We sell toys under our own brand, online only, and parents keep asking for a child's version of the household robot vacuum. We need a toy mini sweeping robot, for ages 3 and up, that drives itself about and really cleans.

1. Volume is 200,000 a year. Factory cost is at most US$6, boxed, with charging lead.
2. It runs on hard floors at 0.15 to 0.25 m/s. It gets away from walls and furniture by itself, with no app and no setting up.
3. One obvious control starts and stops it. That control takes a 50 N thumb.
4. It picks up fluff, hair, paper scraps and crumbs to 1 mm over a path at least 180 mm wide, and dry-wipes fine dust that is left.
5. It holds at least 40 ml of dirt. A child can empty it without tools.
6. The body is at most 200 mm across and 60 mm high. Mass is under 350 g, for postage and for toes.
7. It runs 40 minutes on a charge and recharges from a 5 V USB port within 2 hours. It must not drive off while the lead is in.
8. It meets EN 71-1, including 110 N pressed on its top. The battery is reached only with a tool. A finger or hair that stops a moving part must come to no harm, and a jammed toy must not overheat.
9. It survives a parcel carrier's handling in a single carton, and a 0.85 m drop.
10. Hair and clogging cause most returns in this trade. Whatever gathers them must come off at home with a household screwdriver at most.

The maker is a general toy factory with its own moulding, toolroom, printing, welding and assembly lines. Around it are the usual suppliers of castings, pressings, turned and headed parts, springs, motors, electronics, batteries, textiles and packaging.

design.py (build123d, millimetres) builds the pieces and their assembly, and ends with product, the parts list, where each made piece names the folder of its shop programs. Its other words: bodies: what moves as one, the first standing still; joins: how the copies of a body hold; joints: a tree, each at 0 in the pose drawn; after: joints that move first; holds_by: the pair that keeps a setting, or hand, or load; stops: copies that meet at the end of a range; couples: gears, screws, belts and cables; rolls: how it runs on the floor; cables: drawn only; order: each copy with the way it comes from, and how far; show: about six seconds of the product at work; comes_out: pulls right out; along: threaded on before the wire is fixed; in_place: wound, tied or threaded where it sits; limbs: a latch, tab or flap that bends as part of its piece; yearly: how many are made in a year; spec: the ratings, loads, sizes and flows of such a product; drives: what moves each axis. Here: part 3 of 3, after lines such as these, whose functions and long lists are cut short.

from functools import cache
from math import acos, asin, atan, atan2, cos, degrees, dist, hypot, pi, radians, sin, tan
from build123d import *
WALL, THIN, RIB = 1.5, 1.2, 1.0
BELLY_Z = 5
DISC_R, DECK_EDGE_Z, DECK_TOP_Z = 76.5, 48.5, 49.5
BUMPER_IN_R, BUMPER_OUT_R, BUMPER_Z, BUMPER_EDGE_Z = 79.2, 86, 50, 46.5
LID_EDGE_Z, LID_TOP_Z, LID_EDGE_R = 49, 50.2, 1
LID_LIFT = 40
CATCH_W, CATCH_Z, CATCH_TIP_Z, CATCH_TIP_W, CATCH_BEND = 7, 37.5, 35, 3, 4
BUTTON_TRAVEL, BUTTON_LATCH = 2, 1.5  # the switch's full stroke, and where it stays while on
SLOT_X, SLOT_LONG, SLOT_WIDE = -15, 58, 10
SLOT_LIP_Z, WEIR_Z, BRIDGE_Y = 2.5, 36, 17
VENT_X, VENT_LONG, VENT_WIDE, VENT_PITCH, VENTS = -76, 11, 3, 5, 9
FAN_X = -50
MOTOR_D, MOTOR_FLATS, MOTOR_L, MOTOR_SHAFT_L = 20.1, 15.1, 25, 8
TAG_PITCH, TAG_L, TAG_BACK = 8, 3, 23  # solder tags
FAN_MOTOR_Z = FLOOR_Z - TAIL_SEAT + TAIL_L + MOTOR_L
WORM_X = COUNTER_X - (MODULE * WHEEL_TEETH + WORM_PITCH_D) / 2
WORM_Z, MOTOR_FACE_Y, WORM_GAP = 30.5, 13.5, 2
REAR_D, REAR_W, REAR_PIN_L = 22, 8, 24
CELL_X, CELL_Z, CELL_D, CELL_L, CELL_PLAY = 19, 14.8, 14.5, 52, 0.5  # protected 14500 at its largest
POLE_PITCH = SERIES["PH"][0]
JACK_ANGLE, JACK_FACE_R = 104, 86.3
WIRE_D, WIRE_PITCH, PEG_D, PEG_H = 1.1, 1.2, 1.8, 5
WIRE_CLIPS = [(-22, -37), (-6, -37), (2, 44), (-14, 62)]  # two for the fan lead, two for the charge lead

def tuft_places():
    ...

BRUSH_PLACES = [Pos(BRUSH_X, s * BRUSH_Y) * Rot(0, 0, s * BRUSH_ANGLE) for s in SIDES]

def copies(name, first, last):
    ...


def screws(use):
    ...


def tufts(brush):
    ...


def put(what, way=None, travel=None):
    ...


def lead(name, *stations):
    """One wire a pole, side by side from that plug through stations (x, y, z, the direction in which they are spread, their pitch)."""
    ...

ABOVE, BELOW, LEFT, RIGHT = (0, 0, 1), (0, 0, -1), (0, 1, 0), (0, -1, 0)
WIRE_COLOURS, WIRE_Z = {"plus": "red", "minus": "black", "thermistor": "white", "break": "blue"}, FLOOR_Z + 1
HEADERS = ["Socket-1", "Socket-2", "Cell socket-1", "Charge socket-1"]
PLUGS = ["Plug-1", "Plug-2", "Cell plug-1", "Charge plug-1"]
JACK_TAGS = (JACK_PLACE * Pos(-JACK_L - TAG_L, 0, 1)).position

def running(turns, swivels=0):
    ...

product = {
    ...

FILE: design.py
    # Rails. 5 V, 0.4 A: charging jack, charge lead, J1, resettable fuse F3 (holds 0.5 A), clamp D3 against a wrong or
    # reversed adapter, charger U1 and its lamp.
    # 3.7 V, 0.54 A running and 2 A at the start: cell, cell lead (plus, minus, thermistor), socket BT1, switch SW1.
    # Drive motor: resettable fuse F1 (holds 0.25 A, trips at 0.5 A; stalled it draws 0.64 A), J3, drive lead.
    # Fan motor: resettable fuse F2 (holds 0.5 A, trips at 1 A; stalled it draws 1.4 A), J4, fan lead.
    # Both motors return through the charge lead and the jack's break contact (2 A), so neither runs with a plug in the jack.
    # A second press on the button cuts both. There are no brakes, encoders or sensors, and no lead crosses a joint.
    "cables": [
        *lead("drive", (23.5, 34, 24, 0, POLE_PITCH), (25.5, 35, 18, 30, 1.6), (31, 36.5, 15.6, 80, 1.6),
              (37, 36.5, 15.4, 60, 3), (WORM_X, MOTOR_FACE_Y + TAG_BACK, WORM_Z - MOTOR_FLATS / 2 - TAG_L, 0, TAG_PITCH)),
        *lead("fan", (9, -34.5, 27, 20, 1.6), (5, -36, 14, 60, WIRE_PITCH), (0, -37, 8.5, 90, WIRE_PITCH),
              (*WIRE_CLIPS[1], WIRE_Z, 90, WIRE_PITCH), (*WIRE_CLIPS[0], WIRE_Z, 90, WIRE_PITCH), (-28, -33, WIRE_Z, 40, WIRE_PITCH),
              (-28, -20, 8, 0, WIRE_PITCH), (-29, -7, 9.5, 30, 3), (-34, 0, 10.5, 80, 7),
              (FAN_X + MOTOR_FLATS / 2 + TAG_L, 0, FAN_MOTOR_Z - TAG_BACK, 90, TAG_PITCH)),
        *lead("charge", (9, 34.5, 27, 0, 1.6), (4, 35, 14, 0, WIRE_PITCH), (2, 39, 8.5, 0, WIRE_PITCH),
              (*WIRE_CLIPS[2], WIRE_Z, 0, WIRE_PITCH), (-1, 50, WIRE_Z, 40, WIRE_PITCH), (-12.5, 56, WIRE_Z, 20, WIRE_PITCH),
              (*WIRE_CLIPS[3], 8.5, 0, WIRE_PITCH), (-15, 66.5, 11, 14, 2), (*JACK_TAGS, JACK_ANGLE - 90, POLE_PITCH)),
        *lead("cell", (22, -34, 28, 0, 1.6), (CELL_X + 0.5, -33.5, 20, 0, 1.6),
              (CELL_X, -30, CELL_Z + 1, 0, POLE_PITCH), (CELL_X, -CELL_L / 2, CELL_Z + 0.5, 0, POLE_PITCH)),
    ],
    "order": [
        put("Chassis-1"),
        put("Gearbox case-1", ABOVE, 25),
        {"group": "main shaft", "steps": [put("Main shaft-1"), put("Crown gear-1", BELOW, 10), put("Turret carrier-1", ABOVE, 30)]},
        put("@main shaft", BELOW, 35),
        put("Main gear-1", ABOVE, 20),
        {"group": "countershaft", "steps": [put("Countershaft-1"), put("Worm wheel-1", BELOW, 15)]},
        put("@countershaft", ABOVE, 22),
        {"group": "drive motor", "steps": [put(["Motor-1", "Rotor-1"]), put("Worm-1", RIGHT, 12), put("Capacitor-1", BELOW, 8)]},
        put("@drive motor", ABOVE, 25),
        {"group": "cover", "steps": [put("Gearbox cover-1"), put("Idler pulley-1", ABOVE, 12), put("Idler pin-1", ABOVE, 16)]},
        put("@cover", ABOVE, 20),
        put(screws("gearbox"), ABOVE, 20),
        put("Drive pulley-1", ABOVE, 12),
        {"group": "axle", "steps": [put("Axle-1"), put("Axle gear-1", RIGHT, 15), put("Drive wheel-1", LEFT, 8), put("Drive wheel-2", RIGHT, 8),
                                    put("Tyre-1", LEFT, 8), put("Tyre-2", RIGHT, 8)]},
        put("@axle", BELOW, 20),
        put("Turret cap-1", BELOW, 12),
        put(screws("turret"), BELOW, 15),
        put(copies("Brush pulley", 1, 2), ABOVE, 40),
        *[step for k, place in enumerate(BRUSH_PLACES, 1) for step in (
            {"group": f"brush {k}", "steps": [put(f"Brush hub-{k}"), *[
                put(name, (place * spot).x_axis.direction, 8) for name, spot in zip(tufts(k), tuft_places())]]},
            put(f"@brush {k}", BELOW, 15))],
        put(screws("brush"), BELOW, 15),
        *[step for k, inboard in ((1, RIGHT), (2, LEFT)) for step in (put(f"Rear wheel-{k}", BELOW, 25), put(f"Wheel pin-{k}", inboard, REAR_PIN_L + 1))],
        {"put": ["Belt-1"], "in_place": "wound"},
        {"put": ["Belt-2"], "in_place": "wound"},
        {"group": "fan motor", "steps": [put(["Fan motor-1", "Fan rotor-1"]), put("Capacitor-2", (1, 0, 0), 8)]},
        put("@fan motor", ABOVE, 20),
        put("Fan housing-1", ABOVE, 32),
        put(screws("fan"), ABOVE, 36),
        put("Impeller-1", ABOVE, 12),
        put("Cell-1", ABOVE, 20),
        put("Cell holder-1", ABOVE, 20),
        put(screws("holder"), ABOVE, 25),
        {"group": "board", "steps": [put("Board-1"), put(["Switch-1", "Switch plunger-1"], ABOVE, 8), put(HEADERS, ABOVE, 8)]},
        put("@board", ABOVE, 20),
        put(copies("Short screw", 1, 2), ABOVE, 20),
        put("Charging jack-1", ABOVE, 15),
        put(PLUGS, ABOVE, 10),
        put("Button-1", ABOVE, 10),
        put("Shell-1", ABOVE, 45),
        put(screws("case"), BELOW, 40),
        put("Fan cover-1", ABOVE, 15),
        put(copies("Short screw", 3, 4), ABOVE, 15),
        put("Filter-1", ABOVE, 12),
        put("Filter ring-1", ABOVE, 12),
        put("Lid-1", ABOVE, 15),
        put(copies("Pad tape", 1, 2), BELOW, 8),
        put("Mop pad-1", BELOW, 8),
    ],
    "show": [
        {"move": {"button": BUTTON_TRAVEL}, "seconds": 0.3},
        {"move": {"button": BUTTON_LATCH}, "seconds": 0.2},
        {"move": running(3), "seconds": 1.4, "steady": True},
        {"move": running(3, 1), "seconds": 0.8, "steady": True},
        {"move": running(5, 1), "seconds": 0.95, "steady": True},
        {"move": {"button": BUTTON_TRAVEL}, "seconds": 0.3},
        {"move": {"button": 0}, "seconds": 0.2},
        {"move": {"left catch": CATCH_BEND, "right catch": CATCH_BEND}, "seconds": 0.15},
        {"move": {"lid": LID_LIFT}, "seconds": 1},
        {"move": {"lid": 0}, "seconds": 0.8},
        {"move": {"left catch": 0, "right catch": 0}, "seconds": 0.15},
    ],
    "spec": {
        "size": [None, None, BUMPER_Z],
        "grams": 260,
        "volts": 3.7, "watts": 2.0, "run_hours": 0.67,
        # A hand leaning on deck or lid (the 110 N of the EN 71-1 compression test), and a thumb on the button
        "loads": [{"on": "Shell-1", "newtons": 110, "way": BELOW, "at": [50, 0, DECK_TOP_Z]},
                  {"on": "Lid-1", "newtons": 110, "way": BELOW, "at": [-30, 0, LID_TOP_Z]},
                  {"joint": "button", "newtons": 50}],
        # Floor slot, duct and dust chamber to the filter; behind it the impeller, the volute and the vents
        "flows": [{"of": "air", "in": [SLOT_X, 0, SLOT_LIP_Z + 1], "out": [VENT_X, 0, BELLY_Z + WALL / 2], "bore": 2}],
    },
}
